**Background**

We supply machine builders with equipment for welding cells. Small shops ask them for a robot that a welder can teach by hand and work beside without a fence. We need a collaborative welding robot arm: six axes, with its mount for the welding table and a MIG/MAG torch on its end. Control cabinet, welding source and fume extraction stay ours.

**Goals**

- Payload 12.5 kg at the tool face; reach 1300 mm from first axis to last.
- 120°/s at the first two axes, 180°/s at the others.
- Each axis turns one full turn either way from zero, unless the arm meets itself.
- Return to a taught point within 0.2 mm.
- Feel contact forces at the tool in all six directions.
- If power fails, hold arm and load.
- 3,000 arms a year, at a works cost under €9,000 without torch and cabinet.

**Constraints**

- Arm without mount and torch: 38 kg at most, for a two-person lift.
- Supply: 48 V DC, 615 W steady, 30 A at peaks.
- IP54, among spatter and grinding dust, two shifts a day.
- Tool face to ISO 9409-1-50-4-M6. Foot: four M8 on a 170 mm circle, for builders' own bases.
- Table: 16 mm holes on a 50 mm grid; the mount may cover 450 x 450 mm.
- Torch: gas cooled, 350 A, 22° neck, insulated 48 mm barrel with a 5 mm index hole, 32 mm hose.
- A six-key teaching pad, 27.4 x 57.4 mm, sits within the welder's reach near the torch.
- A fitter must be able to change a joint's electronics without taking the arm apart.
- The maker is a precision machining and assembly firm. No single mould or die may cost more than €40,000, and assembly is by hand.

---

**What the stretched arm asks**

The main load case is the arm held level, its wrist in line, with 12.5 kg at the tool face and the torch kit, about 2.8 kg, still fitted. I divide the reach into 612.7 mm from shoulder to elbow, 571.55 mm to the first wrist axis and 119.85 mm to the last axis: 1304 mm. Payload and torch alone then load the shoulder with 15.3 x 9.81 x 1.304 = 196 N m. With the arm's own weight I estimate 322 N m at the shoulder and 153 N m at the elbow.

At the first wrist axis the tool face lies at most 167 mm away, so the payload gives 20 N m. Torch and wrist bring that to about 35.

When it only welds, the shoulder loses the payload's 160 N m and carries about 162. That is the load for hours; 322 is the load for a lift.

**Where the motors go**

Motors and gears in the base with belts up the arm would make it light. But a pulley inside a 108 mm tube has a radius of about 45 mm, and the elbow's belt would pull 153 / 0.045 = 3.4 kN. I put a motor, gear, brake and drive in every joint instead.

One joint size for all six would be cheapest to tool. I estimate a large joint at 7.4 kg and a small one at 2 kg. Three large wrists would add 3 x 5.4 x 9.81 x 1.18 = 188 N m at the shoulder, 510 in all, beyond even the 433 N m that its gear takes as a repeated peak. So there are three sizes, 151, 116 and 90 mm across, with one layout. Solenoid, encoder readers, reader carrier and flexure plate are the same in all six joints. That serves the cost aim.

Each module is a T: output at one end, lid at the other, port at the side. The upper tube lies 176 mm beside the first axis and the forearm 39 mm, which leaves 40 mm between the tubes' faces.

**Gears and motors**

A planetary gear with 3 arcminutes of play would let the torch wander 1.1 mm at 1304 mm. I take strain wave gears, 101:1, in sizes 32, 25 and 17. A catalogue size 20 is as wide as the wrist's barrel, and one made to order costs more, so the wrists get the high-torque 17.

With 80 % efficiency the large motor's 3.5 N m gives 283 N m, and the gear's average limit caps that at 281. Its peak is 0.165 x 25 x 101 x 0.8 = 333 N m. The elbow gives 140 rated and 159 peak, the wrists 48 and 56.

At 120°/s the large motor turns at 2020 rpm, and at 180°/s the others turn at 3030. The windings then give 40, 40 and 37 V, which leaves about 8 V or more of the supply to drive current.

An absolute encoder sits on the output as well as a ring on the motor. Its 19 bits are steps of 0.016 mm at full reach. A thin tube, fixed in the output flange, brings the output's angle back through the hollow shaft to the lid end.

**Holding without power**

A spring lifts a pin into a four-toothed star on the motor shaft when current stops. A star fixed to the shaft would throw the rotor's momentum into the gear, so it slips between two bronze washers under a disc spring, of 420 N in the large joints. At friction 0.3 the clutch slips at 2 x 0.3 x 420 x 0.0182 = 4.6 N m; the stretched arm drives back 322 / 101 = 3.2 N m. At 0.4 the gear sees about 6.1 x 101 / 0.8 = 770 N m, under its momentary limit of 841. At 0.2 the clutch holds only 3.06 N m and needs the gear's own friction. Every hub is therefore run in and checked on a torque gauge. Without that friction, a large one must slip only above the worst pose's 334 / 101 = 3.3 N m, and the elbow's above 165 / 101 = 1.63 N m, with enough over to stop a falling arm; how much has to be worked out.

**Castings, tubes and seams**

A large housing milled from the solid would start as 10.6 kg of aluminium (151 x 159 x 163.5 mm), which the cost aim rules out. Inside the port the wire room is 139 mm wide behind a 104 mm throat, so a fixed steel core could not be drawn. I choose gravity die casting in A356 round a sand core. I expect its dies to stay within the tooling limit, and a pressure die not to. Gear, motor and plate seats are turned afterwards.

The upper tube is 6061, 108 x 3.5 mm. A mean 240 N m over its 455 mm span bends it by about 1 mrad, or 1 mm at the last axis. The forearm's 85 x 3 mm tube would give 2.4 mm there. At the bored mouth, where 3 mm of wall is left, 322 N m makes 13 MPa. Flared ends are welded in, and their seam faces, teeth and threads are cut afterwards in one fixture, so that weld distortion doesn't tilt the axes.

From foot to elbow, the seams close with two clamp halves over a wedge flange, and two screws reached from outside. Fifteen face teeth carry the torque, and the missing sixteenth lets the seam fit one way only. The same clamp would not fit the wrist: its wedge is 9.2 mm wide and a 10 mm band leaves 8.4. There, and at the forearm's lower end, twelve radial M4 screws hold a spigot in a collar.

Lids are moulded in PC-ABS, each over an O-ring. At a turning seam, a PTFE ring runs on the housing's nose under a rubber ring, so no rubber rubs.

**Four wires through every joint**

Drives in the cabinet would send eighteen motor leads and all the encoder wires through the base. With a drive board in each joint, only plus, minus and a bus pair pass. A tie holds them to the housing and a rubber grip to the output, so the twist lies between the two and never reaches a plug. One turn over the shortest tube, about 101 mm beyond its grip, lengthens a wire's path by only 1.5 mm.

The welding hose is too thick for this and runs outside, strapped twice to the forearm. Earth ends at a screw in the foot: the links carry 48 V only, and the torch's barrel is insulated.

**Tool end and table**

Behind the tool face, a 7075 disc with three spokes carries six gauge bridges. An adapter takes the key pad, and a strut holds the torch so that its wire ends within 20 mm of the last axis. The last joint can then turn the torch with little travel at the weld.

The adapter plate is 400 x 400 x 35 mm, with holes for table bolts 300 mm apart, six steps of the grid.

**Putting it together, and getting back in**

Motor, shaft, gear and flange go into the housing first, then board, brake and encoders from the lid end. Modules and tubes are joined from the foot upward, with the wires fed ahead; then come rings and lids, and last the torch. For service the lid comes off. The encoders lift away, the brake hub slides off the shaft once its set screw is slackened, and the board comes out past the motor leads through a slot in its edge.

**Check against the brief**

- Reach: met, 1304 mm.
- Payload: narrowly missed in a few poses, and otherwise met only for short moves at full stretch. The shoulder needs 322 N m against 333 peak and 281 rated, so it can't hold this for long and has little left to accelerate. The elbow's 153 also exceeds its rated 140. With the wrist bent so that the tool face lies farthest out, at 1351 mm, the load adds 15.3 x 9.81 x 0.047 = 7 N m. The shoulder then needs 329 and the elbow 160, just over its peak of 159. The torch's own centre lies beyond the tool face and adds roughly 5 N m to both, which brings the shoulder to its limit too. Both joints need motors with more peak torque, which their gears allow up to 433 and 204 N m. How much more, and how long the gears bear the full load, has to be worked out; it costs mass, current and room, as the present motors fill the length of their housings.
- Speeds: met unloaded by the voltages above, which the stronger motors must keep to; under load, to be tested.
- Turning range: met by the bare arm; the elbow is free for about 160° each way. With the torch on it is missed: the outside hose would wrap round the arm in a full turn, so the usable range is to be tested. The controller must then hold each axis within that range. Does the buyer need full turns while welding? There are no hard stops, so the controller must keep the links apart. Wire life is to be tested.
- Return within 0.2 mm, contact sensing and IP54: to be tested, the lids and rubber rings also under spatter.
- Two shifts a day: not shown. The life of gears and bearings has to be worked out from the buyer's welding cycle.
- Work without a fence, and teaching by hand: not shown. The sensor behind the tool face can't feel a touch on the links, so the controller must find that from the motor currents. The force of a blow or a squeeze, also where the tubes pass 40 mm apart, has to be worked out and measured against ISO/TS 15066 before release. For teaching, the controller must follow the welder's push on the torch, which the sensor does feel; that is to be tested.
- Holding without power: met for a standing arm at friction 0.3, to be proved on each hub. For a moving one it is missed until the clutch's margin for stopping it is worked out.
- Mass: met, 33.5 kg; 51.5 kg with mount and torch. The stronger motors and thicker necks must stay within the 4.5 kg that are left.
- Supply: 48 V met. I estimate 21 A for the shoulder at peak torque and full speed, and more with its stronger motor. The controller must plan moves within 30 A and 615 W, to be tested.
- Tool face, foot, table, torch and key pad: met, with four M6 on a 50 mm circle in a 63 mm spigot, four M8 on 170 mm, table bolts at 300 mm, a 48 mm torch clamp with a 5 mm pin, and a 27.4 x 57.4 mm pad about 225 mm from it; the mount covers 400 x 400 mm.
- Change of electronics: met at all six joints, with the arm propped while a brake is off.
- Tooling limit, €9,000 and 3,000 arms a year: not costed. Dies, moulds, bought parts and the hours of hand assembly have to be, before release. Shared parts, castings and catalogue gear sizes serve these aims.

Some trade-offs remain. I estimate that the large motors last at about 245 N m and the small ones at 36, below their ratings, so they need a heat run. The cast clamp necks bear an estimated 50 MPa where I allow 60. That is thin for parts that carry the arm beside a welder, so the necks must be thickened inward, still clear of the wires that pass them; by how much has to be worked out for a brake stop, 770 N m at the large joints, and proved by a fatigue test. The model below has neither these necks nor the stronger motors yet, and its lower limits for the torque gauge, 3.05 and 1.3 N m, still lie under the 3.3 and 1.63 that a standing arm needs, with no figure yet for stopping a falling one. All three hold up its release. Gear sizes must be checked against the supplier's drawings. Braking feeds power back, so the buyer's cabinet needs a brake chopper that keeps the rail under 56 V.

design.py (build123d, millimetres) builds the pieces and their assembly, and ends with product, the parts list, where each made piece names the folder of its shop programs. Its other words: bodies: what moves as one, the first standing still; joins: how the copies of a body hold; joints: a tree, each at 0 in the pose drawn; stops: copies that meet at the end of a range; couples: gears, screws, belts and cables; springs: their two ends; cables: drawn only; order: each copy with the way it comes from, and how far; show: about six seconds of the product at work; stands: false if it is held, hung or bolted down; mounted: what a wall, door or bench holds; yearly: how many are made in a year; spec: the ratings, loads, sizes and flows of such a product; drives: what moves each axis; tools: tool points with their payload; tolerances: datums, sizes and fits that matter, by piece. Part 1 of 4:

FILE: design.py
"""Six-axis collaborative arm, 1300 mm reach and 12.5 kg payload, on its adapter plate, with a MIG/MAG torch."""

from collections import defaultdict
from dataclasses import dataclass, replace
from functools import cache
from math import cos, radians, sin, tan

from build123d import *


# ---------------------------------------------------------------- axes and pose
SHOULDER_HEIGHT, UPPER_ARM, FOREARM = 180.7, 612.7, 571.55
WRIST_SIDE, WRIST_DROP, TOOL_REACH = 174.15, 119.85, 116.55
SHOULDER_SIDE, FOREARM_SIDE = 176, 39
POSE = {"base": 6, "shoulder": 17.5, "elbow": -97.5, "wrist 1": -8, "wrist 2": 90, "wrist 3": -4}


# ---------------------------------------------------------------- joint modules
@dataclass(frozen=True)
class Size:
    """A joint module. Its axis is z, with the lid toward +z and the output toward -z; the side port points along +x."""

    name: str
    r: float  # barrel and port
    nose: float  # from the port's axis to the output end
    port: float  # from the joint's axis to the port's shoulder
    band: float  # width of a seam
    blend: float
    rim: float  # height of the sloping rim on the axis
    rim_slope: float
    crown: float  # height of the lid on the axis
    crown_slope: float
    crown_edge: float
    post_r: float  # circle of the lid screws
    wall: float
    end_wall: float  # of the port, under its neck or collar
    lid_posts: tuple  # angle and length of the post under each lid screw, on one side of the port
    gear: int  # frame size of the strain wave gear
    gear_r: float
    gear_set: float  # how far the gear lies inside the nose
    gear_h: float  # from the output ring's face to the back of the brim
    race_h: float  # of the gear's outer ring
    brim: float
    shield: float
    ring_r: float  # toothed output ring
    flex_r: float
    wave_h: float
    cam_h: float  # of the wave generator's hub
    cam_clip: tuple  # DIN 471, ahead of that hub: groove diameter, thickness
    gear_screws: tuple  # thread, length, circle radius, count
    out_screws: tuple  # thread, length, circle radius
    tube_seat: float  # how deep the cable tube is pressed into the output flange
    stator: tuple  # outside radius, bore radius, stack
    end_turns: tuple  # how far the windings stand over the stack, at the leads' end and at the gear's
    rotor_recess: float  # in each face, between hub and yoke
    seat: float  # face that the rear plate lies on
    plate: float
    bearing: tuple  # number, bore, outside, width
    snap: tuple  # the rear bearing's snap ring: groove diameter, thickness, width
    preload: tuple  # the front bearing's wave washer: waves, thickness
    shaft_bore: float
    seal_d: float
    clip: tuple  # DIN 471: groove diameter, thickness
    pin_r: float  # from the axis to the brake pin
    pin_angle: float
    lead_angle: float  # where the motor's leads come up
    drop: tuple  # x and y where the port's wires turn down past the board's edge
    clamp: tuple  # flange radius, screw radius, thread, length; none where radial screws hold the seam
    disc: tuple  # the brake's disc spring: thickness, free and fitted height
    set_slant: float  # of the brake hub's set screw, whose key passes under the star and over the rim
    speed: int  # degrees a second

    gear_z = property(lambda s: s.gear_set - s.nose)
    shield_z = property(lambda s: s.gear_z + s.gear_h)
    brim_z = property(lambda s: s.shield_z - s.brim)
    race_z = property(lambda s: s.brim_z - s.race_h)
    shoulder_z = property(lambda s: s.shield_z + s.shield)
    wave_z = property(lambda s: s.gear_z + PILOT + 1.5)
    cam_z = property(lambda s: s.wave_z + s.wave_h - s.cam_h)
    cam_clip_z = property(lambda s: s.cam_z - SNAP_PLAY - s.cam_clip[1])
    stack_top = property(lambda s: s.seat - 2 - s.end_turns[0])
    plate_top = property(lambda s: s.seat + s.plate)
    pocket_z = property(lambda s: s.plate_top - 1.5)
    rear_z = property(lambda s: s.pocket_z - s.bearing[3])
    snap_z = property(lambda s: s.rear_z - SNAP_PLAY - s.snap[1])
    front_z = property(lambda s: s.gear_z + PILOT - s.bearing[3])
    board_top = property(lambda s: s.plate_top + PAD_H + BOARD_T)
    board_r = property(lambda s: s.post_r + 3.8)
    lead_r = property(lambda s: s.stator[0] - 7)
    posts = property(lambda s: {side * angle % 360: length for angle, length in s.lid_posts for side in (1, -1)})
    tie_angle = property(lambda s: SOCKETS[s.name]["tube power"][0])
    seam_z = property(lambda s: -s.nose - s.band / 2)
    seam_x = property(lambda s: s.port + s.band / 2)
    seat_r = property(lambda s: s.r - 2)  # what the wear ring and flat ring lie on
    spigot_r = property(lambda s: s.r - 8)
    neck_r = property(lambda s: s.clamp[0] - VEE_DEPTH)
    throat_r = property(lambda s: s.neck_r - 6 if s.clamp else s.spigot_r)
    flange_end = property(lambda s: s.seam_z if s.clamp else s.seam_z - s.band / 2)
    tube_z = property(lambda s: s.front_z - PRELOAD_H - s.tube_seat)
    boss_z = property(lambda s: s.tube_z - TUBE_LIP)


LARGE = Size("Large", r=75.5, nose=80, port=80, band=16, blend=12, rim=52, rim_slope=19.5, crown=80, crown_slope=8, crown_edge=14, post_r=65,
             wall=5, end_wall=8, lid_posts=((30, 30), (90, 20), (150, 12)),
             gear=32, gear_r=71, gear_set=4, gear_h=42, race_h=22, brim=4, shield=3, ring_r=55, flex_r=40.5, wave_h=14, cam_h=11.5, cam_clip=(26.6, 1.5),
             gear_screws=(5, 40, 66, 12), out_screws=(5, 12, 50), tube_seat=8, stator=(57.5, 35, 26), end_turns=(9, 9), rotor_recess=0, seat=17, plate=5,
             bearing=(6805, 25, 37, 7), snap=(38.2, 1.5, 2.3), preload=(4, 0.4), shaft_bore=16, seal_d=37, clip=(28.6, 1.5), pin_r=44, pin_angle=150, lead_angle=220, drop=(78, -3),
             clamp=(61.5, 66.7, 6, 25), disc=(0.7, 1.7, 0.95), set_slant=5, speed=120)
MEDIUM = Size("Medium", r=58, nose=63, port=62, band=15, blend=10, rim=37, rim_slope=22, crown=64, crown_slope=8, crown_edge=11, post_r=49,
              wall=4, end_wall=7, lid_posts=((60, 21), (180, 11)),
              gear=25, gear_r=55, gear_set=2, gear_h=34, race_h=17, brim=3, shield=2.5, ring_r=42.5, flex_r=32, wave_h=11, cam_h=9.5, cam_clip=(22, 1.2),
              gear_screws=(4, 30, 51, 12), out_screws=(4, 10, 36), tube_seat=9, stator=(46, 34, 18), end_turns=(5.5, 4), rotor_recess=6, seat=6, plate=5,
              bearing=(6804, 20, 32, 7), snap=(33.2, 1.2, 2.1), preload=(4, 0.3), shaft_bore=14, seal_d=32, clip=(23.9, 1.2), pin_r=34, pin_angle=135, lead_angle=200, drop=(52.5, -6),
              clamp=(45.5, 50.2, 5, 20), disc=(0.5, 1.45, 0.85), set_slant=5, speed=180)
SMALL = Size("Small", r=45, nose=56, port=WRIST_DROP - 66, band=10, blend=10, rim=32, rim_slope=22, crown=56, crown_slope=6, crown_edge=9, post_r=37,
             wall=3.5, end_wall=3.5, lid_posts=((60, 20), (180, 14)),
             gear=17, gear_r=40, gear_set=2, gear_h=26.5, race_h=14, brim=2.5, shield=2, ring_r=30, flex_r=22, wave_h=9, cam_h=7.5, cam_clip=(19, 1.2),
             gear_screws=(3, 25, 37, 12), out_screws=(3, 12, 27), tube_seat=7, stator=(34, 20, 12), end_turns=(4.5, 4.5), rotor_recess=0, seat=-1, plate=4,
             bearing=(6803, 17, 26, 5), snap=(27, 1.2, 1.75), preload=(3, 0.3), shaft_bore=13, seal_d=28, clip=(21, 1.2), pin_r=29.5, pin_angle=135, lead_angle=200, drop=(47.5, -6),
             clamp=(), disc=(0.4, 1.1, 0.65), set_slant=12, speed=180)
SMALL_LONG = replace(SMALL, port=WRIST_SIDE - FOREARM_SIDE - SMALL.nose - SMALL.band, drop=(56, -3))  # wrist 2
SIZES = (LARGE, MEDIUM, SMALL)

FIT, BOND, PRESS = 0.02, 0.03, 0.01  # on the radius: a pilot's play, a glue line, an interference
RACE_PRESS, RACE_SLIP = 0.006, 0.005  # on the radius: bearing seats m5 and g6
LEAD, EDGE = 0.5, 0.3  # lead-in chamfers, and the break of an edge that a hand meets
PORT_STEP = 0.2  # the port is this much slimmer than the barrel, so that the blend runs all round
PILOT, PRELOAD_H, SEAL_H = 2, 1, 4
SEAT_SINK, THROAT_EDGE = 1.5, 1.8  # the rear plate's seat under the cast ledge, and the chamfer inside the port
PRELOAD_FREE, BITE = 2, 0.1  # the wave washer's free height, and how far spring washers are drawn into their seats
KEY = (3, 3, 6)  # DIN 6885 A
AIR_GAP, ROTOR_HUB, ROTOR_RIM = 0.5, 3.5, 7.5  # on the radius; the rim is the yoke with its magnets
SNAP_LIP, SNAP_PLAY = 1.2, 0.05  # beyond the snap ring's groove, and between a ring and the bearing or hub that it holds
GROOVE_PLAY = 0.15  # a retaining ring's groove is this much wider than the ring: within H13 of DIN 471's 1.3 and 1.6
SEAT_CORD, SEAT_GROOVE = 1, (1.4, 0.8)  # the O-ring round the front bearing, and its groove's width and depth
GEAR_PIN, GEAR_PIN_SEAT, GEAR_PIN_SLOT = (3, 8), 3, 4.5  # set in the gear's output ring: how far it stands into the flange's slot, and the slot's length
TUBE_R, TUBE_BORE, TUBE_LIP, LIP_BORE = 6, 5.5, 1, 4.75  # cable tube, and the flange's lip that it and the wire grip stop on
GROMMET_BORE, CONTACT_D = 8.4, 5  # the bus plug, then each power contact, passes the tube's grommets on its finished lead
POWER_D, BUS_D, TOOL_WIRE_D = 2.7, 2, 1  # 2.5 mm2, finely stranded, in PTFE; the twisted pair; 0.14 mm2
LANE, WIRE_BEND = 2.8, 8.2  # from wire to wire, and their least radius
GRIP_H, GRIP_SQUEEZE = 8, 0.2  # the rubber wire grip in the tube's output end
TIE_W, TIE_T, TIE_Z = 2.5, 1, 7  # the cable tie, and its height on its post
P_CLIP_W, P_CLIP_T, P_CLIP_REACH, P_CLIP_DROP = 8, 1.2, 9, 8  # the clip in a port: from its screw to the wires, and under the rear plate's seat
PAD_FREE, PAD_H, BOARD_T = 3.5, 3, 1.6
LEAD_HOLE, LEAD_SLOT = 7, 4  # open to the edge of plate and board, so the motor's leads are laid in with their plug on
# heights over the drive board
COLLAR_Z, DRIVE_PIN_Z, SET_Z, STAR_Z, STAR_T, FRICTION_T = 4.4, 7.8, 8.2, 12.2, 2, 1
MOTOR_RING_Z, BRACKET_POST, SHIM_T, BRACKET_T, FLEXURE_POST, FLEXURE_T = 20, 19, 1, 3, 10, 0.5
BRACKET_Z = BRACKET_POST + SHIM_T
BRACKET_TOP = BRACKET_Z + BRACKET_T
FLEXURE_Z = BRACKET_TOP + FLEXURE_POST
TUBE_TOP = FLEXURE_Z + 3.5
RING_R, RING_SEAT, RING_T, READER_R, READER_T, READER_SCREW_R, READ_GAP = 19.5, 10, 2, 26, 2, 23.5, 0.5
BRACKET_R, POST_EAR, PIN_EAR, SLIM_EAR, POST_FLAT = 30, 7.4, 11, 6, 2.5
ENCODER_BEARING = (6803, 17, 26, 5)
CARRIER_R, CARRIER_T, CARRIER_EAR_T, CARRIER_SCREW_R = 18.5, 3, 2, 16
MOTOR_READER_Z = MOTOR_RING_Z + RING_T + READ_GAP
CARRIER_Z = FLEXURE_Z - CARRIER_T
OUTPUT_READER_Z = CARRIER_Z - READER_T
OUTPUT_RING_Z = OUTPUT_READER_Z - READ_GAP - RING_T
STAR_TEETH, STAR_TOOTH_W, PIN_STROKE, SOLENOID_R, SOLENOID_H = 4, 7, 2.5, 8, 10
PIN_STEM, PIN_PLUNGER, PIN_COLLAR, PIN_HEAD = 5, 8, 12, 2
PIN_SPRING_WIRE, PIN_SPRING_D, PIN_SPRING_FREE, PIN_SPRING_H = 0.45, 6.5, 13, 4.3  # 3.5 N with the pin pulled in, 2.5 N with it out
HUB_FLAT, DRIVE_PIN, DOG_PLAY = 0.8, (4, 10), 0.1
DOG = {2: (0.95, 0.5), 4: (2.5, 1.25)}  # ISO 4028: diameter and length of a set screw's point
SET_ANGLE = 190  # set screws face the low side of the rim
FLEXURE_ANGLES, FLEXURE_R, FLEXURE_RIM, FLEXURE_BORE = (35, 155, 275), 31, (23.5, 27), 12
ARM_R, ARM_W, ARM_ARC, ARM_END = 21, 1.1, 105, 3  # the flexure plate's three curved arms
READER_ANGLES = (45, 225)
OUT_ANGLES, DOWEL_ANGLE = (18, 54, 126, 162, 198, 270, 306, 342), 90
# sockets on the drive board: angle, plug; the large board's stand between six posts, and the small one has a fused feed for the tool
SOCKETS = {"Medium": {"tube power": (1, "Power plug"), "port power": (-26, "Power plug"), "tube bus": (43, "Two-way plug"), "port bus": (-46, "Two-way plug"),
                      "motor reader": (91, "Six-way plug"), "output reader": (109, "Six-way plug"), "brake": (161, "Two-way plug"), "motor": (240, "Motor plug")},
           "Large": {"tube power": (10, "Power plug"), "port power": (-11, "Power plug"), "tube bus": (44, "Two-way plug"), "port bus": (-22, "Two-way plug"),
                     "motor reader": (102, "Six-way plug"), "output reader": (116, "Six-way plug"), "brake": (168, "Two-way plug"), "motor": (240, "Large motor plug")}}
SOCKETS["Small"] = {**SOCKETS["Medium"], "tool feed": (24, "Three-way plug")}
SOCKET_TURNS = {"port power": 180}  # the keyed header is turned round, so that its plus contact meets the red wire
PLUGS = {"Power plug": (6, 13, 14), "Motor plug": (5.2, 12, 14), "Large motor plug": (8, 20, 16), "Two-way plug": (4.2, 5.8, 7), "Three-way plug": (4.2, 7, 7),
         "Six-way plug": (3, 8, 6), "Eight-way plug": (3, 10, 6), "Fourteen-way plug": (3, 16, 6)}
PLUG_PINS = {"Power plug": (2, 7, 2.7), "Motor plug": (3, 3.5, 1.8), "Large motor plug": (3, 6, 2.7)}  # through the board: count, pitch, hole

# lids
LID_WALL, LID_DRAFT, BEAD_OUT, BEAD_TOP = 2.2, 3, 1.8, 5.5
CORD, CORD_GAP, CORD_INSET, GROOVE_W, GROOVE_DRAFT, LID_LAND = 2, 1.5, 1.7, 2.5, 0.1, 0.8  # O-ring, its groove, and the land that stops the lid on the rim
LID_O_RINGS = {"Large": 146, "Medium": 112, "Small": 86}  # bores: stretched 2 to 3 % onto the groove's inner wall, they stay in the lid
LID_RIBS, RIB_T, RIB_W, RIB_REACH, RIB_PLAY = 4, 1.2, 2, 2.5, 0.2
RECESS_R, LABEL_W = 3.6, 22
LID_WASHER = (3.2, 7, 0.5)  # seals the screw's hole

# clamp seams
FLANK, VEE_TIP, VEE_DEPTH = 30, 2.6, 3.5
NECK_ROOT, NECK_CROOK, CLAMP_SIDE = 2, 1, 0.8  # a cast neck's radii to its end wall and to its flange, and the room beside a clamp
TEETH, TOOTH_H, TOOTH_LENGTH, CLAMP_GAP = 16, 1.5, 4.5, 1
TOOTH_ANGLES = [k * 360 / TEETH for k in range(1, TEETH)]  # one is left out, so a seam fits one way only
# screwed seams
CHEESE_ANGLES, SUNK_ANGLES = range(0, 360, 36), (90, 234)
DOT_ANGLE, DOT_D = 18, 3.3  # collar and spigot each have a drilled dot to line them up by
COLLAR_GAP, SCREW_ROW, CHEESE_SINK, SUNK_SINK = 0.5, -0.25, 3.4, 0.2
SUNK_HEAD, SUNK_EDGE = 7.5, 0.45  # DIN 965 M4
WEAR_T, RING_PROUD, RING_LIP = COLLAR_GAP, 0.3, 2
RING_GRIP, LIP_PRESS = 0.3, 0.25  # how far a flat ring is drawn into its seat, and into the face on each side

# ---------------------------------------------------------------- foot, tubes and bend
PLATE_W, PLATE_T, PLATE_CORNER, TABLE_PITCH, JACK_PITCH = 400, 35, 10, 300, 350
FOOT_R, FOOT_BOLT_R, FOOT_LAND, FOOT_POCKET, FOOT_BORE = 95, 85, 16, 9, 62
FOOT_H = SHOULDER_HEIGHT + LARGE.seam_z
FOOT_ANGLES, FOOT_PIN_ANGLES = (45, 135, 225, 315), (0, 180)
FOOT_PIN, FOOT_PIN_DEEP, FOOT_PIN_SLOT = (8, 20), 9, 11  # the foot takes the first pin in a hole and the second in a slot
INLET_Z, INLET_FACE = 24, 86
EARTH_R, EARTH_ANGLE, EARTH_LUG_T, EARTH_LUG_MOUTH = 76, 115, 0.8, (14, 0, 2)
COVER_W, COVER_H, COVER_T, COVER_FOOT, COVER_FROM, COVER_TO, COVER_SCREW = 60, 50, 1.5, 18, 97, 200, (41, 109)
UPPER_R, UPPER_WALL, FORE_R, FORE_WALL = 54, 3.5, 42.5, 3
END_LENGTH = {"Shoulder": 38, "Elbow": 26, "Bend": 36, "Wrist": 22}  # from the seam to the weld
END_PLUG, MOUTH_SKIM = 8, 0.5  # an end's plug, and what is bored from the tube's wall to seat it
BEND_LEG = SHOULDER_SIDE - FOREARM_SIDE + MEDIUM.seam_z
BEND_R = BEND_LEG - MEDIUM.band / 2
BEND_WALL = 6  # of its two end faces

# ---------------------------------------------------------------- tool flange: z = 0 is the tool face, ISO 9409-1-50-4-M6
TOOL_SEAM = -TOOL_REACH - SMALL.seam_z
FACE_SPIGOT, FACE_RECESS, FACE_CIRCLE, FACE_STEP = 63, 31.5, 50, 6.5
FACE_ANGLES = (45, 135, 225, 315)
SPIDER_Z, SPIDER_T, SPIDER_R, SPIDER_RIM, SPIDER_HUB, SPOKE_W = -24, 8, 41, 27, 15, 9
GAUGE_R = 19.4
LEDGE_Z, SPIDER_SCREW_R, HUB_SCREW_R, TOOL_BOARD_R, TOOL_POST = -31, 32, 10.5, 35.8, 8
TOOL_POST_ANGLES, SPOKE_ANGLES = (60, 180, 300), (90, 210, 330)
SENSOR_PIN, HUB_PIN_R = (4, 12), 11.5  # dowels carry the torque from the shell through the spider to the tool plate
HUB_PIN_ANGLES, RIM_PIN_ANGLES = (90, 210, 270, 330), (120, 240)  # uneven, so that each fits one way only
RIM_PIN_SLOT = 5.5  # the spider takes the first rim dowel in a hole and the second in a slot
TOOL_SOCKET_Z, TOOL_FLAT_X, TOOL_FLAT_W = -37, 43.5, 12
TOOL_PLUG_R = 31
TOOL_SOCKETS = {"power": (265, "Three-way plug"), "bus": (95, "Two-way plug"), "gauges": (140, "Fourteen-way plug"), "tool": (0, "Eight-way plug")}

# ---------------------------------------------------------------- welding equipment
ADAPTER_R, ADAPTER_BORE, ADAPTER_H, ADAPTER_FLOOR, CAP_T, CAP_SCREW_R = 41, 31, 66, 8, 12, 36
KEYPAD, KEYPAD_CORNER, KEYPAD_Z, KEYPAD_X, GLAND_ANGLE, GLAND_Z = (28, 58), 4.5, 29, 36.5, 115, 15
CAP_SLOT, CAP_SLOT_DEEP, CAP_SLOT_FROM = (16, 3), 3, 4
TORCH_X, TORCH_Z, TORCH_LEAN = 172, 210, 22.5  # middle of the torch clamp
STRUT_T, STRUT_W, STRUT_X, STRUT_KNEE, STRUT_SCREWS = 20, 30, 20, 62, (14, 25)
STRUT_PINS, CAP_PIN_DEEP, CAP_PIN_SLOT = (5.5, 34), 5.5, 6.5  # the cap takes the first dowel in a slot and the second in a hole
CLAMP_W, CLAMP_H, CLAMP_BLOCK, CLAMP_LUG, CLAMP_CAP, CLAMP_SCREW, BARREL_R = 66, 36, 36, 72, 30, 28, 24
LUG_SCREWS, LUG_PINS = ((-50, -7), (-64, 7)), ((-50, 7), (-64, -7))  # the pin holes are drilled and reamed through strut and saddle, screwed together; they stay a pair
CAP_NOTCH = (5, 3)  # width, depth
INDEX_PIN, INDEX_SEAT = (5, 10), 7  # in the saddle: it sets the torch along and about its axis
NECK_R, NECK_KNEE, NECK_BEND, NECK_RADIUS, NOZZLE_FROM, NOZZLE_TO = 10, 268, 22, 120, 44, 122
SPRING_FROM, BODY_FROM, BARREL_HALF, BUTTON_ANGLE = -248, -114, 27, 145
NECK_COLLAR, NOZZLE_GRIP, NOZZLE_FLUTES = (14.5, 10), 13.5, 16  # the collar behind the nozzle: radius, length
HOSE_D, STRAP_W = 32, 20
STRAPS = ((150, -88), (330, -42))  # along the forearm, and the side that the hose lies on


# ================================================================ sketches and holes
PITCH = {2: 0.4, 3: 0.5, 4: 0.7, 5: 0.8, 6: 1, 8: 1.25, 20: 1.5}
CLEAR = {2: 2.4, 3: 3.4, 4: 4.5, 5: 5.5, 6: 6.6, 8: 8.5}
HEAD = {2: 3.8, 3: 5.5, 4: 7, 5: 8.5, 6: 10, 8: 13}
SOCKET = {2: 1.5, 3: 2.5, 4: 3, 5: 4, 6: 5, 8: 6}
UP, DOWN = (0, 0, 1), (0, 0, -1)
ON_Z = (Align.CENTER, Align.CENTER, Align.MIN)
FLIP = Rot(180, 0, 0)


def polar(r, angle, z=0):
    return (r * cos(radians(angle)), r * sin(radians(angle)), z)


def slope(angle):
    return tan(radians(angle))


def frame(origin, x, z):
    return Plane(origin, x_dir=x, z_dir=z).location


def sloping(z, angle):
    """A plane that crosses the axis at z and rises toward the port."""
    return Plane((0, 0, z), x_dir=(1, 0, slope(angle)), z_dir=(-slope(angle), 0, 1))


def section(*corners, plane=Plane.XZ):
    """A sketch through corners (r, z). A third number chamfers that corner, or rounds it if negative."""
    with BuildSketch(plane) as sketch:
        with BuildLine():
            Polyline(*[c[:2] for c in corners], close=True)
        make_face()
        for r, z, size in [c for c in corners if len(c) == 3]:
            corner = sketch.vertices().sort_by_distance((r, z, 0))[0]
            chamfer(corner, size) if size > 0 else fillet(corner, -size)
    return sketch.sketch


def ring_section(inner, outer, low, high):
    return section((inner, low), (outer, low), (outer, high), (inner, high))


def pin_slot(at, angle, d, length):
    """Its flanks fit a dowel of diameter d. It points at the other dowel, or at the pilot, and so takes up the error in their distance."""
    with BuildSketch(Plane(at, x_dir=polar(1, angle), z_dir=UP)) as slot:
        SlotOverall(length, d + FIT)
    return slot.sketch


@dataclass(frozen=True)
class Bore:
    """A hole from its mouth inward: "clear" and "ream" at size d, "tap" with thread d to that depth, "dot" little more than the drill's point."""

    kind: str
    at: tuple
    way: tuple
    d: float
    depth: float
    through: bool = False
    head: tuple = ()  # counterbore: diameter, depth
    sink: float = 0  # countersink diameter
    sunk: float = 0  # how far the countersink's edge lies under the face
    pitch: float = 0  # if not coarse

    lead = property(lambda h: h.pitch or PITCH[h.d])
    drill = property(lambda h: round(h.d - h.lead, 2) if h.kind == "tap" else h.d - 0.2 * (h.kind == "ream"))
    drilled = property(lambda h: h.depth if h.through or h.kind == "clear" else h.depth + (2 * h.lead if h.kind == "tap" else 0.6))

    def solid(self):
        r, core = self.d / 2, self.drill / 2
        mouth = [(r, 0)]
        if self.head:
            mouth = [(self.head[0] / 2, 0), (self.head[0] / 2, self.head[1]), (r, self.head[1])]
        if self.sink:
            mouth = [(self.sink / 2, 0), (self.sink / 2, self.sunk), (r, self.sunk + self.sink / 2 - r)]
        tip = [(0, self.depth)] if self.drilled == self.depth else [(core, self.depth), (core, self.drilled), (0, self.drilled + core * slope(31 if self.kind == "dot" else 20))]
        outline = Wire.make_polygon([(x, 0, z) for x, z in [(0, 0), *mouth, (r, self.depth), *tip]])
        return Plane(self.at, z_dir=self.way).location * Solid.revolve(Face(outline), 360, Axis.Z)


def on_circle(kind, r, angles, z, way, d, depth, **more):
    return [Bore(kind, polar(r, a, z), way, d, depth, **more) for a in angles]


def inward(kind, r, angles, z, d, depth, **more):
    return [Bore(kind, polar(r, a, z), polar(-1, a), d, depth, **more) for a in angles]


def point(place, p=(0, 0, 0)):
    return tuple((place * Pos(p)).position)


def heading(place, way=UP):
    return tuple(Vector(point(place, way)) - place.position)


def shifted(place, holes):
    return [replace(h, at=point(place, h.at), way=heading(place, h.way)) for h in holes]


def drill(holes):
    add([h.solid() for h in holes], mode=Mode.SUBTRACT)


def evenly(count, first=0):
    return [first + k * 360 / count for k in range(count)]


# ================================================================ seams: z = 0 is the middle of the band, the socket side lies below it
def vee(s, z=0, side=1):
    """Outside corners of a clamp flange, from its face to its neck."""
    return [(s.clamp[0], z), (s.clamp[0], z + side * VEE_TIP), (s.neck_r, z + side * (VEE_TIP + VEE_DEPTH * slope(FLANK)))]


def spigot(s, z=0):
    """Outside corners of the spigot that goes into a screwed collar, from its end to its shoulder."""
    return [(s.spigot_r - FIT, z - s.band / 2, LEAD), (s.spigot_r - FIT, z + s.band / 2 - COLLAR_GAP)]


def socket_section(s, clamped):
    """What stands on a port's shoulder: a clamp flange, or a collar for radial screws.
    At 330 and 150 N m the neck's root bears about 50 MPa, under the 60 that the casting lasts at."""
    low = -s.band / 2
    if clamped:
        (*flange, crook), root = vee(s, side=-1), s.neck_r + NECK_ROOT + LEAD
        return section((s.throat_r, 0, LEAD), *flange, (*crook, -NECK_CROOK), (s.neck_r, low, -NECK_ROOT), (root, low), (root, low - 1), (s.throat_r, low - 1))
    return section((s.spigot_r, low), (s.seat_r, low), (s.seat_r, -low - COLLAR_GAP), (s.spigot_r, -low - COLLAR_GAP, LEAD))


@cache
def face_teeth(inner, outer):
    """Radial teeth with 30 degree flanks, hanging from z = 0."""
    half = TOOTH_H / slope(FLANK)
    with BuildPart() as teeth:
        for angle in TOOTH_ANGLES:
            across = Plane(polar(inner - 1, angle), x_dir=polar(1, angle + 90), z_dir=polar(1, angle))
            extrude(section((-half, 0), (0, -TOOTH_H), (half, 0), plane=across), amount=outer - inner + 2, dir=across.z_dir)
        revolve(ring_section(inner, outer, -2 * TOOTH_H, 1), Axis.Z, mode=Mode.INTERSECT)
    return teeth.part


def ridges(s):
    return face_teeth(s.clamp[0] - TOOTH_LENGTH, s.clamp[0])


def notches(s):
    return face_teeth(s.throat_r - 1, s.clamp[0] + 1)


def collar_holes(s):
    wall = s.seat_r - s.spigot_r + 0.5
    return (inward("clear", s.seat_r, CHEESE_ANGLES, SCREW_ROW, CLEAR[4], wall, head=(7.5, CHEESE_SINK))
            + inward("clear", s.seat_r, SUNK_ANGLES, SCREW_ROW, CLEAR[4], wall, sink=SUNK_HEAD + 0.5, sunk=SUNK_SINK + SUNK_EDGE - 0.25)
            + inward("dot", s.seat_r + LEAD, [DOT_ANGLE], SCREW_ROW, DOT_D, 0.2))


def spigot_holes(s, z=0, through=False):
    return (inward("tap", s.spigot_r, (*CHEESE_ANGLES, *SUNK_ANGLES), z + SCREW_ROW, 4, 8.6, through=through)
            + inward("dot", s.spigot_r + LEAD, [DOT_ANGLE], z + SCREW_ROW, DOT_D, 0.2))


def port_seam(s):
    return frame((s.seam_x, 0, 0), UP, (1, 0, 0))


def clamp_section(s):
    tip, half, mouth = s.clamp[0] + 0.4, s.band / 2 - CLAMP_SIDE, s.neck_r + 0.8
    flank = lambda r: VEE_TIP + (s.clamp[0] - r) * slope(FLANK)
    return section((mouth, -half), (s.seat_r, -half, LEAD), (s.seat_r, half, LEAD), (mouth, half),
                   (mouth, flank(mouth)), (tip, flank(tip)), (tip, -flank(tip)), (mouth, -flank(mouth)))


def clamp_grip(s):
    """From the middle of the split to the screws' heads."""
    return 2 * s.clamp[2] - 1.5


def clamp_holes(s, tapped):
    _, r, m, length = s.clamp
    if tapped:
        return [Bore("tap", (x, CLAMP_GAP / 2, 0), (0, 1, 0), m, length - clamp_grip(s) + 1.5) for x in (-r, r)]
    return [Bore("clear", (x, clamp_grip(s), 0), (0, -1, 0), CLEAR[m], clamp_grip(s)) for x in (-r, r)]


def head_pockets(s):
    """Open to the outside, so that no feather edge is left."""
    _, r, m, _ = s.clamp
    with BuildSketch(Plane.ZX.offset(clamp_grip(s))) as pockets:
        with Locations((0, r + 5), (0, -r - 5)):
            SlotCenterToCenter(10, HEAD[m] + 0.5, rotation=90)
    return pockets.sketch


@cache
def make_clamp_half(s, tapped):
    with BuildPart() as half:
        revolve(clamp_section(s), Axis.Z, 180)
        split(bisect_by=Plane.ZX.offset(CLAMP_GAP / 2))
        if not tapped:
            extrude(head_pockets(s), amount=s.r, mode=Mode.SUBTRACT)
        drill(clamp_holes(s, tapped))
    return half.part


@cache
def make_flat_ring(s):
    """Its foot grips the seat, and a lip at each edge presses on the face beside it. At a turning seam that face is the wear ring's flange, so no rubber rubs."""
    low, high, outer, foot, inner = -s.band / 2, s.band / 2 - WEAR_T, s.r + RING_PROUD, s.seat_r - RING_GRIP, s.seat_r + WEAR_T - RING_GRIP
    lip = lambda z, side: [(s.r - 1.1, z + side * LIP_PRESS), (s.r - 0.6, z + side * LIP_PRESS), (outer, z - side * LEAD)][::-side]
    with BuildPart() as ring:
        revolve(section((foot, low + LEAD), *lip(low, -1), *lip(high, 1), (inner, high - LEAD), (inner, low + RING_LIP), (foot, low + RING_LIP)), Axis.Z)
    return ring.part


def wear_ring_section(s):
    low, high, sleeve = RING_LIP + 0.1 - s.band / 2, s.band / 2, s.seat_r + WEAR_T
    return section((s.seat_r, low), (sleeve, low), (sleeve, high - WEAR_T), (s.r, high - WEAR_T), (s.r, high), (s.seat_r, high))


@cache
def make_wear_ring(s):
    """Its sleeve covers the screws. Its flange runs on the housing's turned nose, where the flat ring presses it with 100 to 130 N: 0.5 to 1 N m of drag."""
    with BuildPart() as ring:
        revolve(wear_ring_section(s), Axis.Z)
    return ring.part


# ================================================================ housing and lid
@cache
def tee(s):
    """Barrel and port with their blend, longer than the housing at all three ends."""
    with BuildPart() as body:
        Cylinder(s.r, 4 * s.r, rotation=(0, 0, 180))
        with BuildSketch(Plane.YZ.rotated((-90, 0, 0))):
            Circle(s.r - PORT_STEP)
        extrude(amount=2.5 * s.r)
        fillet([e for e in body.edges() if e.geom_type not in (GeomType.CIRCLE, GeomType.LINE)], s.blend)
    return body.part


@cache
def port_room(s, stock=0):
    """The cored room of the port. It opens into the barrel above the motor, where the wires pass."""
    inner, throat, end = s.r - s.wall - 1, s.throat_r - stock, s.port - s.end_wall
    taper = (s.end_wall - s.wall + THROAT_EDGE) * (1 + stock / THROAT_EDGE)  # leads into the throat, which is bored clear of the motor's sleeve
    with BuildPart() as room:
        revolve(section((0, 0), (0, -inner), (end, -inner, -1.5), (end, -s.throat_r - THROAT_EDGE), (end + taper, -throat), (2.5 * s.r, -throat), (2.5 * s.r, 0)), Axis.X)
        with Locations((0, 0, s.seat - 2 * s.r)):
            Cylinder(s.r, 2 * s.r + SEAT_SINK, rotation=(0, 0, 180), align=ON_Z, mode=Mode.SUBTRACT)
    return room.part


def barrel_bore(s):
    """Corners of the turned bores from the nose inward: gear, stator, and the rear plate's pilot."""
    stator = s.stator[0]
    return [(s.gear_r + LEAD, -s.nose), (s.gear_r, LEAD - s.nose), (s.gear_r, s.shoulder_z), (stator + LEAD, s.shoulder_z),
            (stator, s.shoulder_z + LEAD), (stator, s.stack_top), (stator - 1.5, s.stack_top), (stator - 1.5, s.seat)]


def gear_angles(s):
    return evenly(s.gear_screws[3], 180 / s.gear_screws[3])


def plate_angles(s):
    """Clear of the posts, and of the power contacts under the board."""
    return evenly(6, 20) if s is LARGE else (30, 90, 150, 210, 270, 315)


def p_clip_hole(s):
    return inward("tap", s.r, [0], s.seat - P_CLIP_DROP, 3, 7)[0]


def housing_holes(s):
    m, length, r, _ = s.gear_screws
    return (on_circle("tap", r, gear_angles(s), s.shoulder_z, UP, m, round(s.race_z + length - s.shoulder_z + 1.5))
            + on_circle("tap", s.post_r, plate_angles(s), s.seat, DOWN, 3, 7.5) + ([] if s is SMALL_LONG else [p_clip_hole(s)])
            + ([] if s.clamp else shifted(port_seam(s), collar_holes(s))))


@cache
def make_housing(s):
    with BuildPart() as housing:
        add(tee(s))
        split(bisect_by=Plane.XY.offset(-s.nose))
        split(bisect_by=Plane.YZ.offset(s.port), keep=Keep.BOTTOM)
        split(bisect_by=sloping(s.rim, s.rim_slope), keep=Keep.BOTTOM)
        corners = [(0, -s.nose), *barrel_bore(s), (s.r - s.wall, s.seat), (s.r - s.wall, 2 * s.r), (0, 2 * s.r)]
        revolve(Rot(0, 0, 180) * section(*corners), Axis.Z, mode=Mode.SUBTRACT)
        add(port_room(s), mode=Mode.SUBTRACT)
        revolve(port_seam(s) * Rot(0, 0, 180) * socket_section(s, bool(s.clamp)), Axis.X)
        if s.clamp:
            add(port_seam(s) * notches(s), mode=Mode.SUBTRACT)
        drill(housing_holes(s))
    return housing.part


def post_top(s, angle):
    return s.board_top + BRACKET_TOP + s.posts[angle]


@cache
def lid_dome(s, inset):
    """The lid's drafted wall and sloping crown, inset from the outside."""
    r, high = s.r + 0.8 - inset, 2 * s.r
    with BuildPart() as dome:
        Cone(r, r - high * slope(LID_DRAFT), high, align=ON_Z)
        split(bisect_by=sloping(s.crown - inset, s.crown_slope), keep=Keep.BOTTOM)
        fillet(dome.faces().sort_by(Axis.Z)[-1].edges(), s.crown_edge - inset)
    return dome.part


def lid_recess(s, angle, grow):
    """The notch that a lid screw's head lies in; grown by the wall, it is the boss round it."""
    with BuildPart() as recess:
        with BuildSketch(Plane(polar(s.post_r + 8, angle, post_top(s, angle) + LID_WALL - grow), x_dir=polar(1, angle), z_dir=UP)):
            SlotCenterToCenter(16, 2 * (RECESS_R + 0.7 * grow))
        extrude(amount=16, taper=-2)
    return recess.part


@cache
def lid_outside(s):
    high = 2 * s.r
    with BuildPart() as label:  # raised pad on the far side, curved like the wall
        add(lid_dome(s, -0.4))
        with Locations((-s.r, 0, 0)):
            Wedge(20, s.rim - s.r * slope(s.rim_slope) + 19, LABEL_W + 2, 0, 1, 20, LABEL_W + 1, rotation=(90, 0, 0), align=(Align.CENTER, Align.MIN, Align.CENTER), mode=Mode.INTERSECT)
    with BuildPart() as lid:
        Cone(s.r + BEAD_OUT + 0.5, s.r + BEAD_OUT + 0.5 - high * slope(0.6), high, align=ON_Z)
        split(bisect_by=sloping(s.rim + BEAD_TOP, s.rim_slope), keep=Keep.BOTTOM)
        fillet(lid.faces().sort_by(Axis.Z)[-1].edges(), 2)
        add([lid_dome(s, 0), label.part])
        add([lid_recess(s, a, 0) for a in s.posts], mode=Mode.SUBTRACT)
        split(bisect_by=sloping(s.rim, s.rim_slope))
    return lid.part


def oval(s, r, above):
    """A circle of the barrel, laid on a plane that far above the sloping rim."""
    stretch = 1 / cos(radians(s.rim_slope))
    with BuildSketch(sloping(s.rim + above * stretch, s.rim_slope)) as sketch:
        Ellipse(r * stretch, r)
    return sketch.sketch


@cache
def lid_room(s):
    high, inner = 2 * s.r, s.r - CORD_INSET - CORD / 2
    with BuildPart() as groove:
        for r, draft, mode in ((inner + GROOVE_W, -GROOVE_DRAFT, Mode.ADD), (inner, GROOVE_DRAFT, Mode.SUBTRACT)):
            loft([oval(s, r + side * draft, side * CORD_GAP) for side in (-1, 1)], ruled=True, mode=mode)
    with BuildPart() as room:
        add(lid_dome(s, LID_WALL))
        Cone(inner - LID_LAND, inner - LID_LAND - high * slope(1.2), high, align=ON_Z, mode=Mode.INTERSECT)
        add([lid_recess(s, a, LID_WALL) for a in s.posts], mode=Mode.SUBTRACT)
        add(groove.part)
        with Locations([polar(s.post_r, a, post_top(s, a)) for a in s.posts]):
            Cylinder(CLEAR[3] / 2, LID_WALL, align=ON_Z)
    return room.part


@cache
def lid_rib(s, angle):
    """Runs down the inside of the wall, and ends in a lug that centres the lid in the housing's bore"""
    outer = s.r - s.wall - RIB_PLAY
    tip = s.rim + polar(outer, angle)[0] * slope(s.rim_slope) - RIB_REACH
    with BuildPart() as rim:
        revolve(section((outer - LEAD, tip), (outer, tip + RIB_REACH / 2), (outer + 0.1, tip + 2 * RIB_REACH), (s.r + 2, tip + 2 * RIB_REACH), (s.r + 2, tip)), Axis.Z)
        split(bisect_by=sloping(s.rim, s.rim_slope), keep=Keep.BOTTOM)
    with BuildPart() as rib:
        with BuildSketch(Plane(polar(outer - RIB_W, angle, tip), x_dir=polar(1, angle), z_dir=UP)):
            Rectangle(RIB_W + s.wall - CORD_INSET - CORD / 2 - RIB_PLAY, RIB_T, align=(Align.MIN, Align.CENTER))
        extrude(amount=s.crown - s.rim + 20, taper=-0.6)
        add(lid_dome(s, LID_WALL / 2), mode=Mode.INTERSECT)
        add(rim.part, mode=Mode.SUBTRACT)
    return rib.part


def lid_ribs(s):
    return [lid_rib(s, a) for a in evenly(LID_RIBS, 45)]


@cache
def make_lid(s):
    with BuildPart() as lid:
        add(lid_outside(s))
        add(lid_room(s), mode=Mode.SUBTRACT)
        add(lid_ribs(s))
    return lid.part


@cache
def make_lid_o_ring(s):
    """As it lies on the oval rim."""
    r = s.r - CORD_INSET
    with BuildPart() as ring:
        with BuildLine():
            path = EllipticalCenterArc((0, 0), r / cos(radians(s.rim_slope)), r, start_angle=0, arc_size=360)
        with BuildSketch(Plane(path @ 0, z_dir=path % 0)):
            Circle(CORD / 2)
        sweep()
    return ring.part


# ================================================================ made pieces inside a module
def seat_groove_z(s):
    return s.front_z + s.bearing[3] / 2


def seat_groove(s):
    (wide, deep), pocket = SEAT_GROOVE, s.bearing[2] / 2
    return ring_section(pocket, pocket + deep, seat_groove_z(s) - wide / 2, seat_groove_z(s) + wide / 2)


def tube_boss(s):
    """Lengthens the cable tube's seat in the thin clamp flanges."""
    return [(TUBE_R + 3, s.boss_z, LEAD), (TUBE_R + 3, s.flange_end)] if s.clamp else []


def output_flange_section(s):
    """The sealed front bearing slides in its pocket (H7), on the wave washer. With the O-ring round it, it shuts the gear's grease off from the hollow shaft."""
    pocket = s.bearing[2] / 2
    top, pilot, disc = s.gear_z + PILOT, s.flex_r - FIT, s.gear_r - 0.5
    rim = [*vee(s, s.seam_z), (s.neck_r, s.gear_z, LEAD)] if s.clamp else [*spigot(s, s.seam_z), (disc, -s.nose - COLLAR_GAP), (disc, s.gear_z, LEAD)]
    return section((LIP_BORE, s.boss_z, 0.3), *tube_boss(s), *rim, (pilot, s.gear_z), (pilot, top, LEAD),
                   (pocket, top, LEAD), (pocket, s.front_z - PRELOAD_H), (TUBE_R, s.front_z - PRELOAD_H, LEAD), (TUBE_R, s.tube_z), (LIP_BORE, s.tube_z))


def out_angles(s):
    return {"Large": evenly(16, 180 / 16), "Medium": [a for a in evenly(12) if a != DOWEL_ANGLE], "Small": OUT_ANGLES}[s.name]


def out_screw_z(s):
    m, length, _ = s.out_screws
    return s.gear_z + m + 2 - length


def output_flange_holes(s):
    m, _, r = s.out_screws
    return (on_circle("clear", r, out_angles(s), s.flange_end, UP, CLEAR[m], s.gear_z - s.flange_end, head=(HEAD[m] + 0.5, out_screw_z(s) - s.flange_end))
            + ([] if s.clamp else spigot_holes(s, s.seam_z)))


def gear_pin_slot(s):
    """The pilot centres the flange on the gear, and the dowel only clocks it."""
    return pin_slot(polar(s.out_screws[2], DOWEL_ANGLE, s.gear_z), DOWEL_ANGLE, GEAR_PIN[0], GEAR_PIN_SLOT)


@cache
def make_output_flange(s):
    with BuildPart() as flange:
        revolve(output_flange_section(s), Axis.Z)
        revolve(seat_groove(s), Axis.Z, mode=Mode.SUBTRACT)
        if s.clamp:
            add(Pos(0, 0, s.seam_z) * ridges(s))
        extrude(gear_pin_slot(s), amount=-GEAR_PIN_SEAT - LEAD, mode=Mode.SUBTRACT)
        drill(output_flange_holes(s))
    return flange.part


def motor_shaft_section(s):
    """From the front: bearing seat (m5), wave generator, seal land, rotor, collar, bearing seat (m5), brake hub."""
    r, bore = s.bearing[1] / 2, s.shaft_bore / 2
    race, wave, rotor, hub = r + RACE_PRESS, r + 1.5 + PRESS, r + 3.5 - BOND, r - 0.5 - FIT
    rotor_z, collar_z, hub_z, end = s.stack_top - s.stator[2], s.stack_top, s.rear_z + s.bearing[3], s.board_top + 10
    return section((bore, s.front_z, 0.3), (race, s.front_z, LEAD), (race, s.gear_z + PILOT), (wave, s.gear_z + PILOT, LEAD), (wave, s.wave_z + s.wave_h),
                   (r + 2.5, s.wave_z + s.wave_h, LEAD), (r + 2.5, rotor_z), (rotor, rotor_z, LEAD), (rotor, collar_z), (r + 4.5, collar_z),
                   (r + 4.5, collar_z + 1), (r + 1.25, collar_z + 1), (r + 1.25, s.rear_z), (race, s.rear_z), (race, hub_z - 0.2),
                   (hub, hub_z - 0.2), (hub, end, LEAD), (bore, end, 0.3))


def cam_clip_groove(s):
    """The wave generator's thrust changes its sense between driving and braking: the shaft's shoulder takes it one way, and a circlip the other."""
    return ring_section(s.cam_clip[0] / 2, s.flex_r, s.cam_clip_z, s.cam_clip_z + s.cam_clip[1] + GROOVE_PLAY)


def key_place(s):
    """On the floor of the keyway: x along the shaft, z outward."""
    return frame((s.bearing[1] / 2 + 1.5 - 1.8, 0, s.cam_z + s.cam_h / 2), UP, (1, 0, 0))


def drive_slot(s):
    """Open at the shaft's end, for the brake hub's drive pin."""
    with BuildSketch(Plane((s.shaft_bore / 2 - 1, 0, s.board_top + DRIVE_PIN_Z + 2), x_dir=UP, z_dir=(1, 0, 0))) as slot:
        SlotCenterToCenter(5, DRIVE_PIN[0] + 2 * FIT)
    return slot.sketch


def dog_hole(s):
    """Takes the point of the brake hub's set screw."""
    hole, d = brake_hub_hole(s), DOG[4][0] + DOG_PLAY
    return Bore("clear", tuple(Vector(hole.at) + Vector(hole.way) * (hole.depth - 1 - d / 2 * slope(s.set_slant))), hole.way, d, (s.bearing[1] - s.shaft_bore) / 2 + 0.5)


@cache
def make_motor_shaft(s):
    with BuildPart() as shaft:
        revolve(Rot(0, 0, 90) * motor_shaft_section(s), Axis.Z)
        revolve(Rot(0, 0, 90) * cam_clip_groove(s), Axis.Z, mode=Mode.SUBTRACT)
        with BuildSketch(Plane(key_place(s))):
            SlotOverall(KEY[2], KEY[0])
        extrude(amount=KEY[1], mode=Mode.SUBTRACT)
        extrude(drive_slot(s), amount=s.bearing[1] / 2, mode=Mode.SUBTRACT)
        drill([dog_hole(s)])
    return shaft.part


def grease_shield_section(s):
    top, seal, lip = s.shield_z + SEAL_H + 1.5, s.seal_d / 2, s.bearing[1] / 2 + 3.5
    return section((seal, s.shield_z, LEAD), (s.gear_r - 2 * FIT, s.shield_z), (s.gear_r - 2 * FIT, s.shoulder_z, LEAD), (seal + 3, s.shoulder_z),
                   (seal + 3, top, LEAD), (lip, top), (lip, s.shield_z + SEAL_H), (seal, s.shield_z + SEAL_H))


def grease_shield_holes(s):
    return on_circle("clear", s.gear_screws[2], gear_angles(s), s.shield_z, UP, CLEAR[s.gear_screws[0]], s.shield)


@cache
def make_grease_shield(s):
    with BuildPart() as shield:
        revolve(grease_shield_section(s), Axis.Z)
        drill(grease_shield_holes(s))
    return shield.part

def rear_plate_section(s):
    """The rear bearing locates the shaft both ways: it lies between the pocket's floor and a snap ring."""
    pocket, groove, pilot, outer, mouth = s.bearing[2] / 2, s.snap[0] / 2, s.stator[0] - 1.5 - FIT, s.board_r, s.snap_z - SNAP_LIP
    flank = s.snap_z + s.snap[1] + GROOVE_PLAY
    return section((pocket, mouth, 0.3), (pocket + 3, mouth, LEAD), (pocket + 3, s.seat - 1.2), (pilot, s.seat - 1.2, 0.3), (pilot, s.seat),
                   (outer, s.seat, LEAD), (outer, s.plate_top, LEAD), (pocket - 2, s.plate_top), (pocket - 2, s.pocket_z), (pocket, s.pocket_z),
                   (pocket, flank), (groove, flank), (groove, s.snap_z), (pocket, s.snap_z))


def lead_way(s, z=0):
    """Where the motor's leads come up through the rear plate and the board."""
    return polar(s.lead_r, s.lead_angle, z)


def lead_slot(s, wide):
    with BuildSketch() as slot:
        with Locations(polar(s.lead_r + 10, s.lead_angle)):
            SlotCenterToCenter(20, wide, rotation=s.lead_angle)
    return slot.sketch


def rear_plate_holes(s):
    deep = s.plate + 1.2
    return (on_circle("clear", s.post_r, plate_angles(s), s.plate_top, DOWN, CLEAR[3], s.plate)
            + on_circle("tap", s.post_r, s.posts, s.plate_top, DOWN, 3, s.plate, through=True)
            + on_circle("tap", s.pin_r, [s.pin_angle], s.plate_top, DOWN, 4, deep, through=True) + [Bore("clear", lead_way(s, s.plate_top), DOWN, LEAD_HOLE, deep)])


@cache
def make_rear_plate(s):
    with BuildPart() as plate:
        revolve(rear_plate_section(s), Axis.Z)
        extrude(Pos(0, 0, s.plate_top) * lead_slot(s, LEAD_SLOT), amount=-2 * s.plate, mode=Mode.SUBTRACT)
        drill(rear_plate_holes(s))
    return plate.part


def star_seat(s):
    return s.bearing[1] / 2 + 2.5


def clip_z(s):
    return STAR_Z + STAR_T + FRICTION_T + s.disc[2]


def brake_hub_section(s):
    r, seat, z = s.bearing[1] / 2, star_seat(s) - FIT, s.board_top
    low, face, top = s.rear_z + s.bearing[3], z + STAR_Z - FRICTION_T, z + MOTOR_RING_Z + RING_T
    free, loaded = z + clip_z(s) - GROOVE_PLAY, z + clip_z(s) + s.clip[1]  # the flanks of the circlip's groove
    return section((r - 0.5, low, 0.3), (r + 1.4, low), (r + 1.4, z + COLLAR_Z, 1.6), (seat + 6, z + COLLAR_Z, LEAD), (seat + 6, face), (seat, face),
                   (seat, free), (s.clip[0] / 2, free), (s.clip[0] / 2, loaded), (seat, loaded),
                   (seat, z + MOTOR_RING_Z, 0.3), (RING_SEAT - BOND, z + MOTOR_RING_Z), (RING_SEAT - BOND, top, 0.3), (TUBE_R + 0.5, top),
                   (TUBE_R + 0.5, z + 11), (r - 0.5, z + 11))


def brake_hub_hole(s):
    mouth, shaft = star_seat(s) - FIT + 6, s.bearing[1] / 2 - 0.5 - FIT
    way = Vector(polar(-1, SET_ANGLE, -slope(s.set_slant))).normalized()
    start = Vector(polar(mouth, SET_ANGLE, s.board_top + SET_Z)) - way * LEAD
    return Bore("tap", tuple(start), tuple(way), 4, LEAD + (mouth - shaft) / cos(radians(s.set_slant)) + 1, through=True)


def drive_pin_hole(s):
    return inward("ream", star_seat(s) + 6, [0], s.board_top + DRIVE_PIN_Z, *DRIVE_PIN, through=True)[0]


@cache
def make_brake_hub(s):
    """Slides onto the shaft, so that the board under it can be changed. A pressed pin in the shaft's slot carries the torque,
    and a dog point holds the hub against the rear bearing. Two flats drive the friction washers."""
    with BuildPart() as hub:
        revolve(Rot(0, 0, 45) * brake_hub_section(s), Axis.Z)
        with BuildSketch(Plane.XY.offset(s.board_top + STAR_Z - FRICTION_T)):
            with PolarLocations(star_seat(s) - HUB_FLAT + 1, 2, 90):
                Rectangle(2, 2 * star_seat(s))
        extrude(amount=MOTOR_RING_Z, mode=Mode.SUBTRACT)
        drill([brake_hub_hole(s), drive_pin_hole(s)])
    return hub.part


@cache
def make_friction_washer(s):
    bore = star_seat(s) + 0.05
    with BuildSketch() as hole:
        Circle(bore)
        Rectangle(3 * bore, 2 * (bore - HUB_FLAT), mode=Mode.INTERSECT)
    with BuildPart() as washer:
        with BuildSketch():
            Circle(star_seat(s) + 6)
            add(hole.sketch, mode=Mode.SUBTRACT)
        extrude(amount=FRICTION_T)
    return washer.part


@cache
def make_brake_star(s):
    """Light, and with gaps so wide that the pin rises over 2 mm in one of them at full speed."""
    root, tip = star_seat(s) + 6.5, s.pin_r - PIN_STEM / 2 - 0.8
    with BuildPart() as star:
        with BuildSketch() as outline:
            with PolarLocations(tip / 2, STAR_TEETH):
                Rectangle(tip, STAR_TOOTH_W)
            Circle(root)
            fillet(outline.vertices(), 1)
            Circle(star_seat(s) + 0.1, mode=Mode.SUBTRACT)
        extrude(amount=STAR_T)
    return star.part


def cable_tube_section(s):
    """Ground: g6 to slide through the encoder's hub, and a press fit in the flange, whose seat is bored with the bearing's pocket.
    It is pressed in with retaining compound, in a guide that holds its far end within 0.05 of the axis."""
    pressed, outer, top = TUBE_R + PRESS, TUBE_R - RACE_SLIP, s.board_top + TUBE_TOP
    return section((TUBE_BORE, s.tube_z), (pressed, s.tube_z, 0.2), (pressed, s.tube_z + s.tube_seat), (outer, s.tube_z + s.tube_seat), (outer, top, 0.2), (TUBE_BORE, top))


RING_HUB = ENCODER_BEARING[1] / 2 - FIT
RING_SCREW = Bore("tap", polar(RING_HUB, SET_ANGLE, TUBE_TOP - OUTPUT_RING_Z - 1.8), polar(-1, SET_ANGLE), 2, RING_HUB - TUBE_R + 0.2, through=True)
RING_SLOT, RING_SLOT_Z = (5, 1), TUBE_TOP - 0.5  # open at the tube's end: the point of the output encoder ring's screw lies in it, and clocks the ring


@cache
def make_cable_tube(s):
    with BuildPart() as tube:
        revolve(cable_tube_section(s), Axis.Z)
        with BuildSketch(Plane(polar(RING_HUB, SET_ANGLE, s.board_top + RING_SLOT_Z), x_dir=UP, z_dir=RING_SCREW.way)):
            SlotOverall(*RING_SLOT)
        extrude(amount=4, mode=Mode.SUBTRACT)
    return tube.part


def eared(r, ears):
    """A disc with round-ended ears: reach, angle, width."""
    with BuildSketch() as outline:
        Circle(r)
        for reach, angle, wide in ears:
            with Locations(polar(reach / 2, angle)):
                SlotCenterToCenter(reach, wide, rotation=angle)
    return outline.sketch


READER_FLOOR = MOTOR_READER_Z - BRACKET_Z


def encoder_bracket_holes(s):
    return (on_circle("tap", FLEXURE_R, [*FLEXURE_ANGLES, s.tie_angle], BRACKET_T, DOWN, 3, BRACKET_T, through=True)
            + on_circle("tap", READER_SCREW_R, READER_ANGLES, READER_FLOOR, DOWN, 2, READER_FLOOR, through=True)
            + on_circle("clear", s.post_r, s.posts, BRACKET_T, DOWN, 3.2, BRACKET_T) + on_circle("clear", s.pin_r, [s.pin_angle], BRACKET_T, DOWN, PIN_STEM + 0.3, BRACKET_T))


@cache
def make_encoder_bracket(s):
    """The motor's encoder ring turns in its opening, and the reader lies face down in its recess, so the reader's thickness is no part of the gap.
    It also carries the posts of the flexure plate and the cable tie, and guides the tip of the brake pin."""
    ears = [(s.post_r, a, POST_EAR) for a in s.posts] + [(FLEXURE_R, a, POST_EAR) for a in FLEXURE_ANGLES] + [(s.pin_r, s.pin_angle, PIN_EAR), (FLEXURE_R, s.tie_angle, SLIM_EAR)]
    with BuildPart() as bracket:
        extrude(eared(BRACKET_R, ears), amount=BRACKET_T)
        drill([Bore("clear", (0, 0, BRACKET_T), DOWN, 2 * RING_R + 2, BRACKET_T, head=(2 * (READER_R + FIT), BRACKET_T - READER_FLOOR))])
        drill(encoder_bracket_holes(s))
    return bracket.part


CARRIER_EARS = [-a for a in READER_ANGLES]


def reader_carrier_outline():
    return eared(CARRIER_R, [(READER_SCREW_R, a, SLIM_EAR) for a in CARRIER_EARS])


def reader_carrier_holes():
    return (on_circle("tap", CARRIER_SCREW_R, FLEXURE_ANGLES, CARRIER_T, DOWN, 2, CARRIER_T, through=True)
            + on_circle("tap", READER_SCREW_R, CARRIER_EARS, CARRIER_EAR_T, DOWN, 2, CARRIER_EAR_T, through=True))


@cache
def make_reader_carrier():
    """Rides on the output encoder ring's hub by a bearing (26 N7), with the reader under it. Its ears are stepped down, clear of the flexure plate's arms."""
    with BuildPart() as carrier:
        extrude(reader_carrier_outline(), amount=CARRIER_T)
        revolve(ring_section(CARRIER_R, BRACKET_R, CARRIER_EAR_T, CARRIER_T), Axis.Z, mode=Mode.SUBTRACT)
        Cylinder(ENCODER_BEARING[2] / 2 - PRESS, CARRIER_T, align=ON_Z, mode=Mode.SUBTRACT)
        drill(reader_carrier_holes())
    return carrier.part


@cache
def make_flexure_plate():
    """The reader carrier's only tie to the housing. Its three curved arms keep the reader from turning, and give to the cable tube's run-out and growth."""
    with BuildPart() as plate:
        with BuildSketch() as outline:
            add(eared(FLEXURE_RIM[1], [(FLEXURE_R, a, POST_EAR) for a in FLEXURE_ANGLES]))
            fillet([v for v in outline.vertices() if abs(Vector(v).length - FLEXURE_RIM[1]) < 0.01 and abs(v.Y) > 0.01], 3)
            Circle(FLEXURE_RIM[0], mode=Mode.SUBTRACT)
            Circle(CARRIER_R)
            for angle in FLEXURE_ANGLES:
                SlotArc(Edge.make_circle(ARM_R, start_angle=angle, end_angle=angle + ARM_ARC), ARM_W)
                for end, side in ((angle, -1), (angle + ARM_ARC, 1)):
                    with Locations(polar(ARM_R + side * (ARM_END - 0.8) / 2, end)):
                        RectangleRounded(ARM_END + 1, ARM_END, 0.3, rotation=end)
            for r, m in ((FLEXURE_R, 3), (CARRIER_SCREW_R, 2)):
                with Locations([polar(r, a) for a in FLEXURE_ANGLES]):
                    Circle(CLEAR[m] / 2, mode=Mode.SUBTRACT)
            Circle(FLEXURE_BORE, mode=Mode.SUBTRACT)
        extrude(amount=FLEXURE_T)
    return plate.part


def board_cutouts(s):
    """Centre and diameter: shaft, solenoid, posts."""
    return [((0, 0, 0), s.bearing[1] + 5), (polar(s.pin_r, s.pin_angle), 2 * SOLENOID_R + 0.6), *[(polar(s.post_r, a), 3.2) for a in s.posts]]


def socket_place(s, name):
    angle, plug = SOCKETS[s.name][name]
    return Rot(0, 0, angle) * Pos(s.board_r - 2 - PLUGS[plug][0] / 2 - (plug == "Six-way plug"), 0, 0) * Rot(0, 0, SOCKET_TURNS.get(name, 0))


def pin_holes(s):
    rows = [(socket_place(s, name), *PLUG_PINS[plug]) for name, (_, plug) in SOCKETS[s.name].items() if plug in PLUG_PINS]
    return [(point(place, (0, pitch * (k - (count - 1) / 2), 0)), d) for place, count, pitch, d in rows for k in range(count)]


@cache
def make_drive_board(s):
    with BuildPart() as board:
        with BuildSketch():
            Circle(s.board_r)
            add(lead_slot(s, LEAD_HOLE), mode=Mode.SUBTRACT)
            for centre, d in board_cutouts(s) + pin_holes(s):
                with Locations(centre):
                    Circle(d / 2, mode=Mode.SUBTRACT)
        extrude(amount=BOARD_T)
    return board.part


# ================================================================ bought pieces inside a module
def roller_row(s, gap):
    middle, size = s.race_z + s.race_h / 2, s.race_h / 5
    return [(s.ring_r + gap, middle - size), (s.ring_r + gap - size, middle), (s.ring_r + gap, middle + size)]


@cache
def make_gear_outer_ring(s):
    """Outer race with its row of crossed rollers."""
    m, _, r, _ = s.gear_screws
    with BuildPart() as ring:
        revolve(section((s.gear_r - FIT, s.race_z, 0.2), (s.ring_r + 0.1, s.race_z), *roller_row(s, 0.1), (s.ring_r + 0.1, s.brim_z), (s.gear_r - FIT, s.brim_z)), Axis.Z)
        drill(on_circle("clear", r, gear_angles(s), s.race_z, UP, CLEAR[m], s.race_h))
    return ring.part
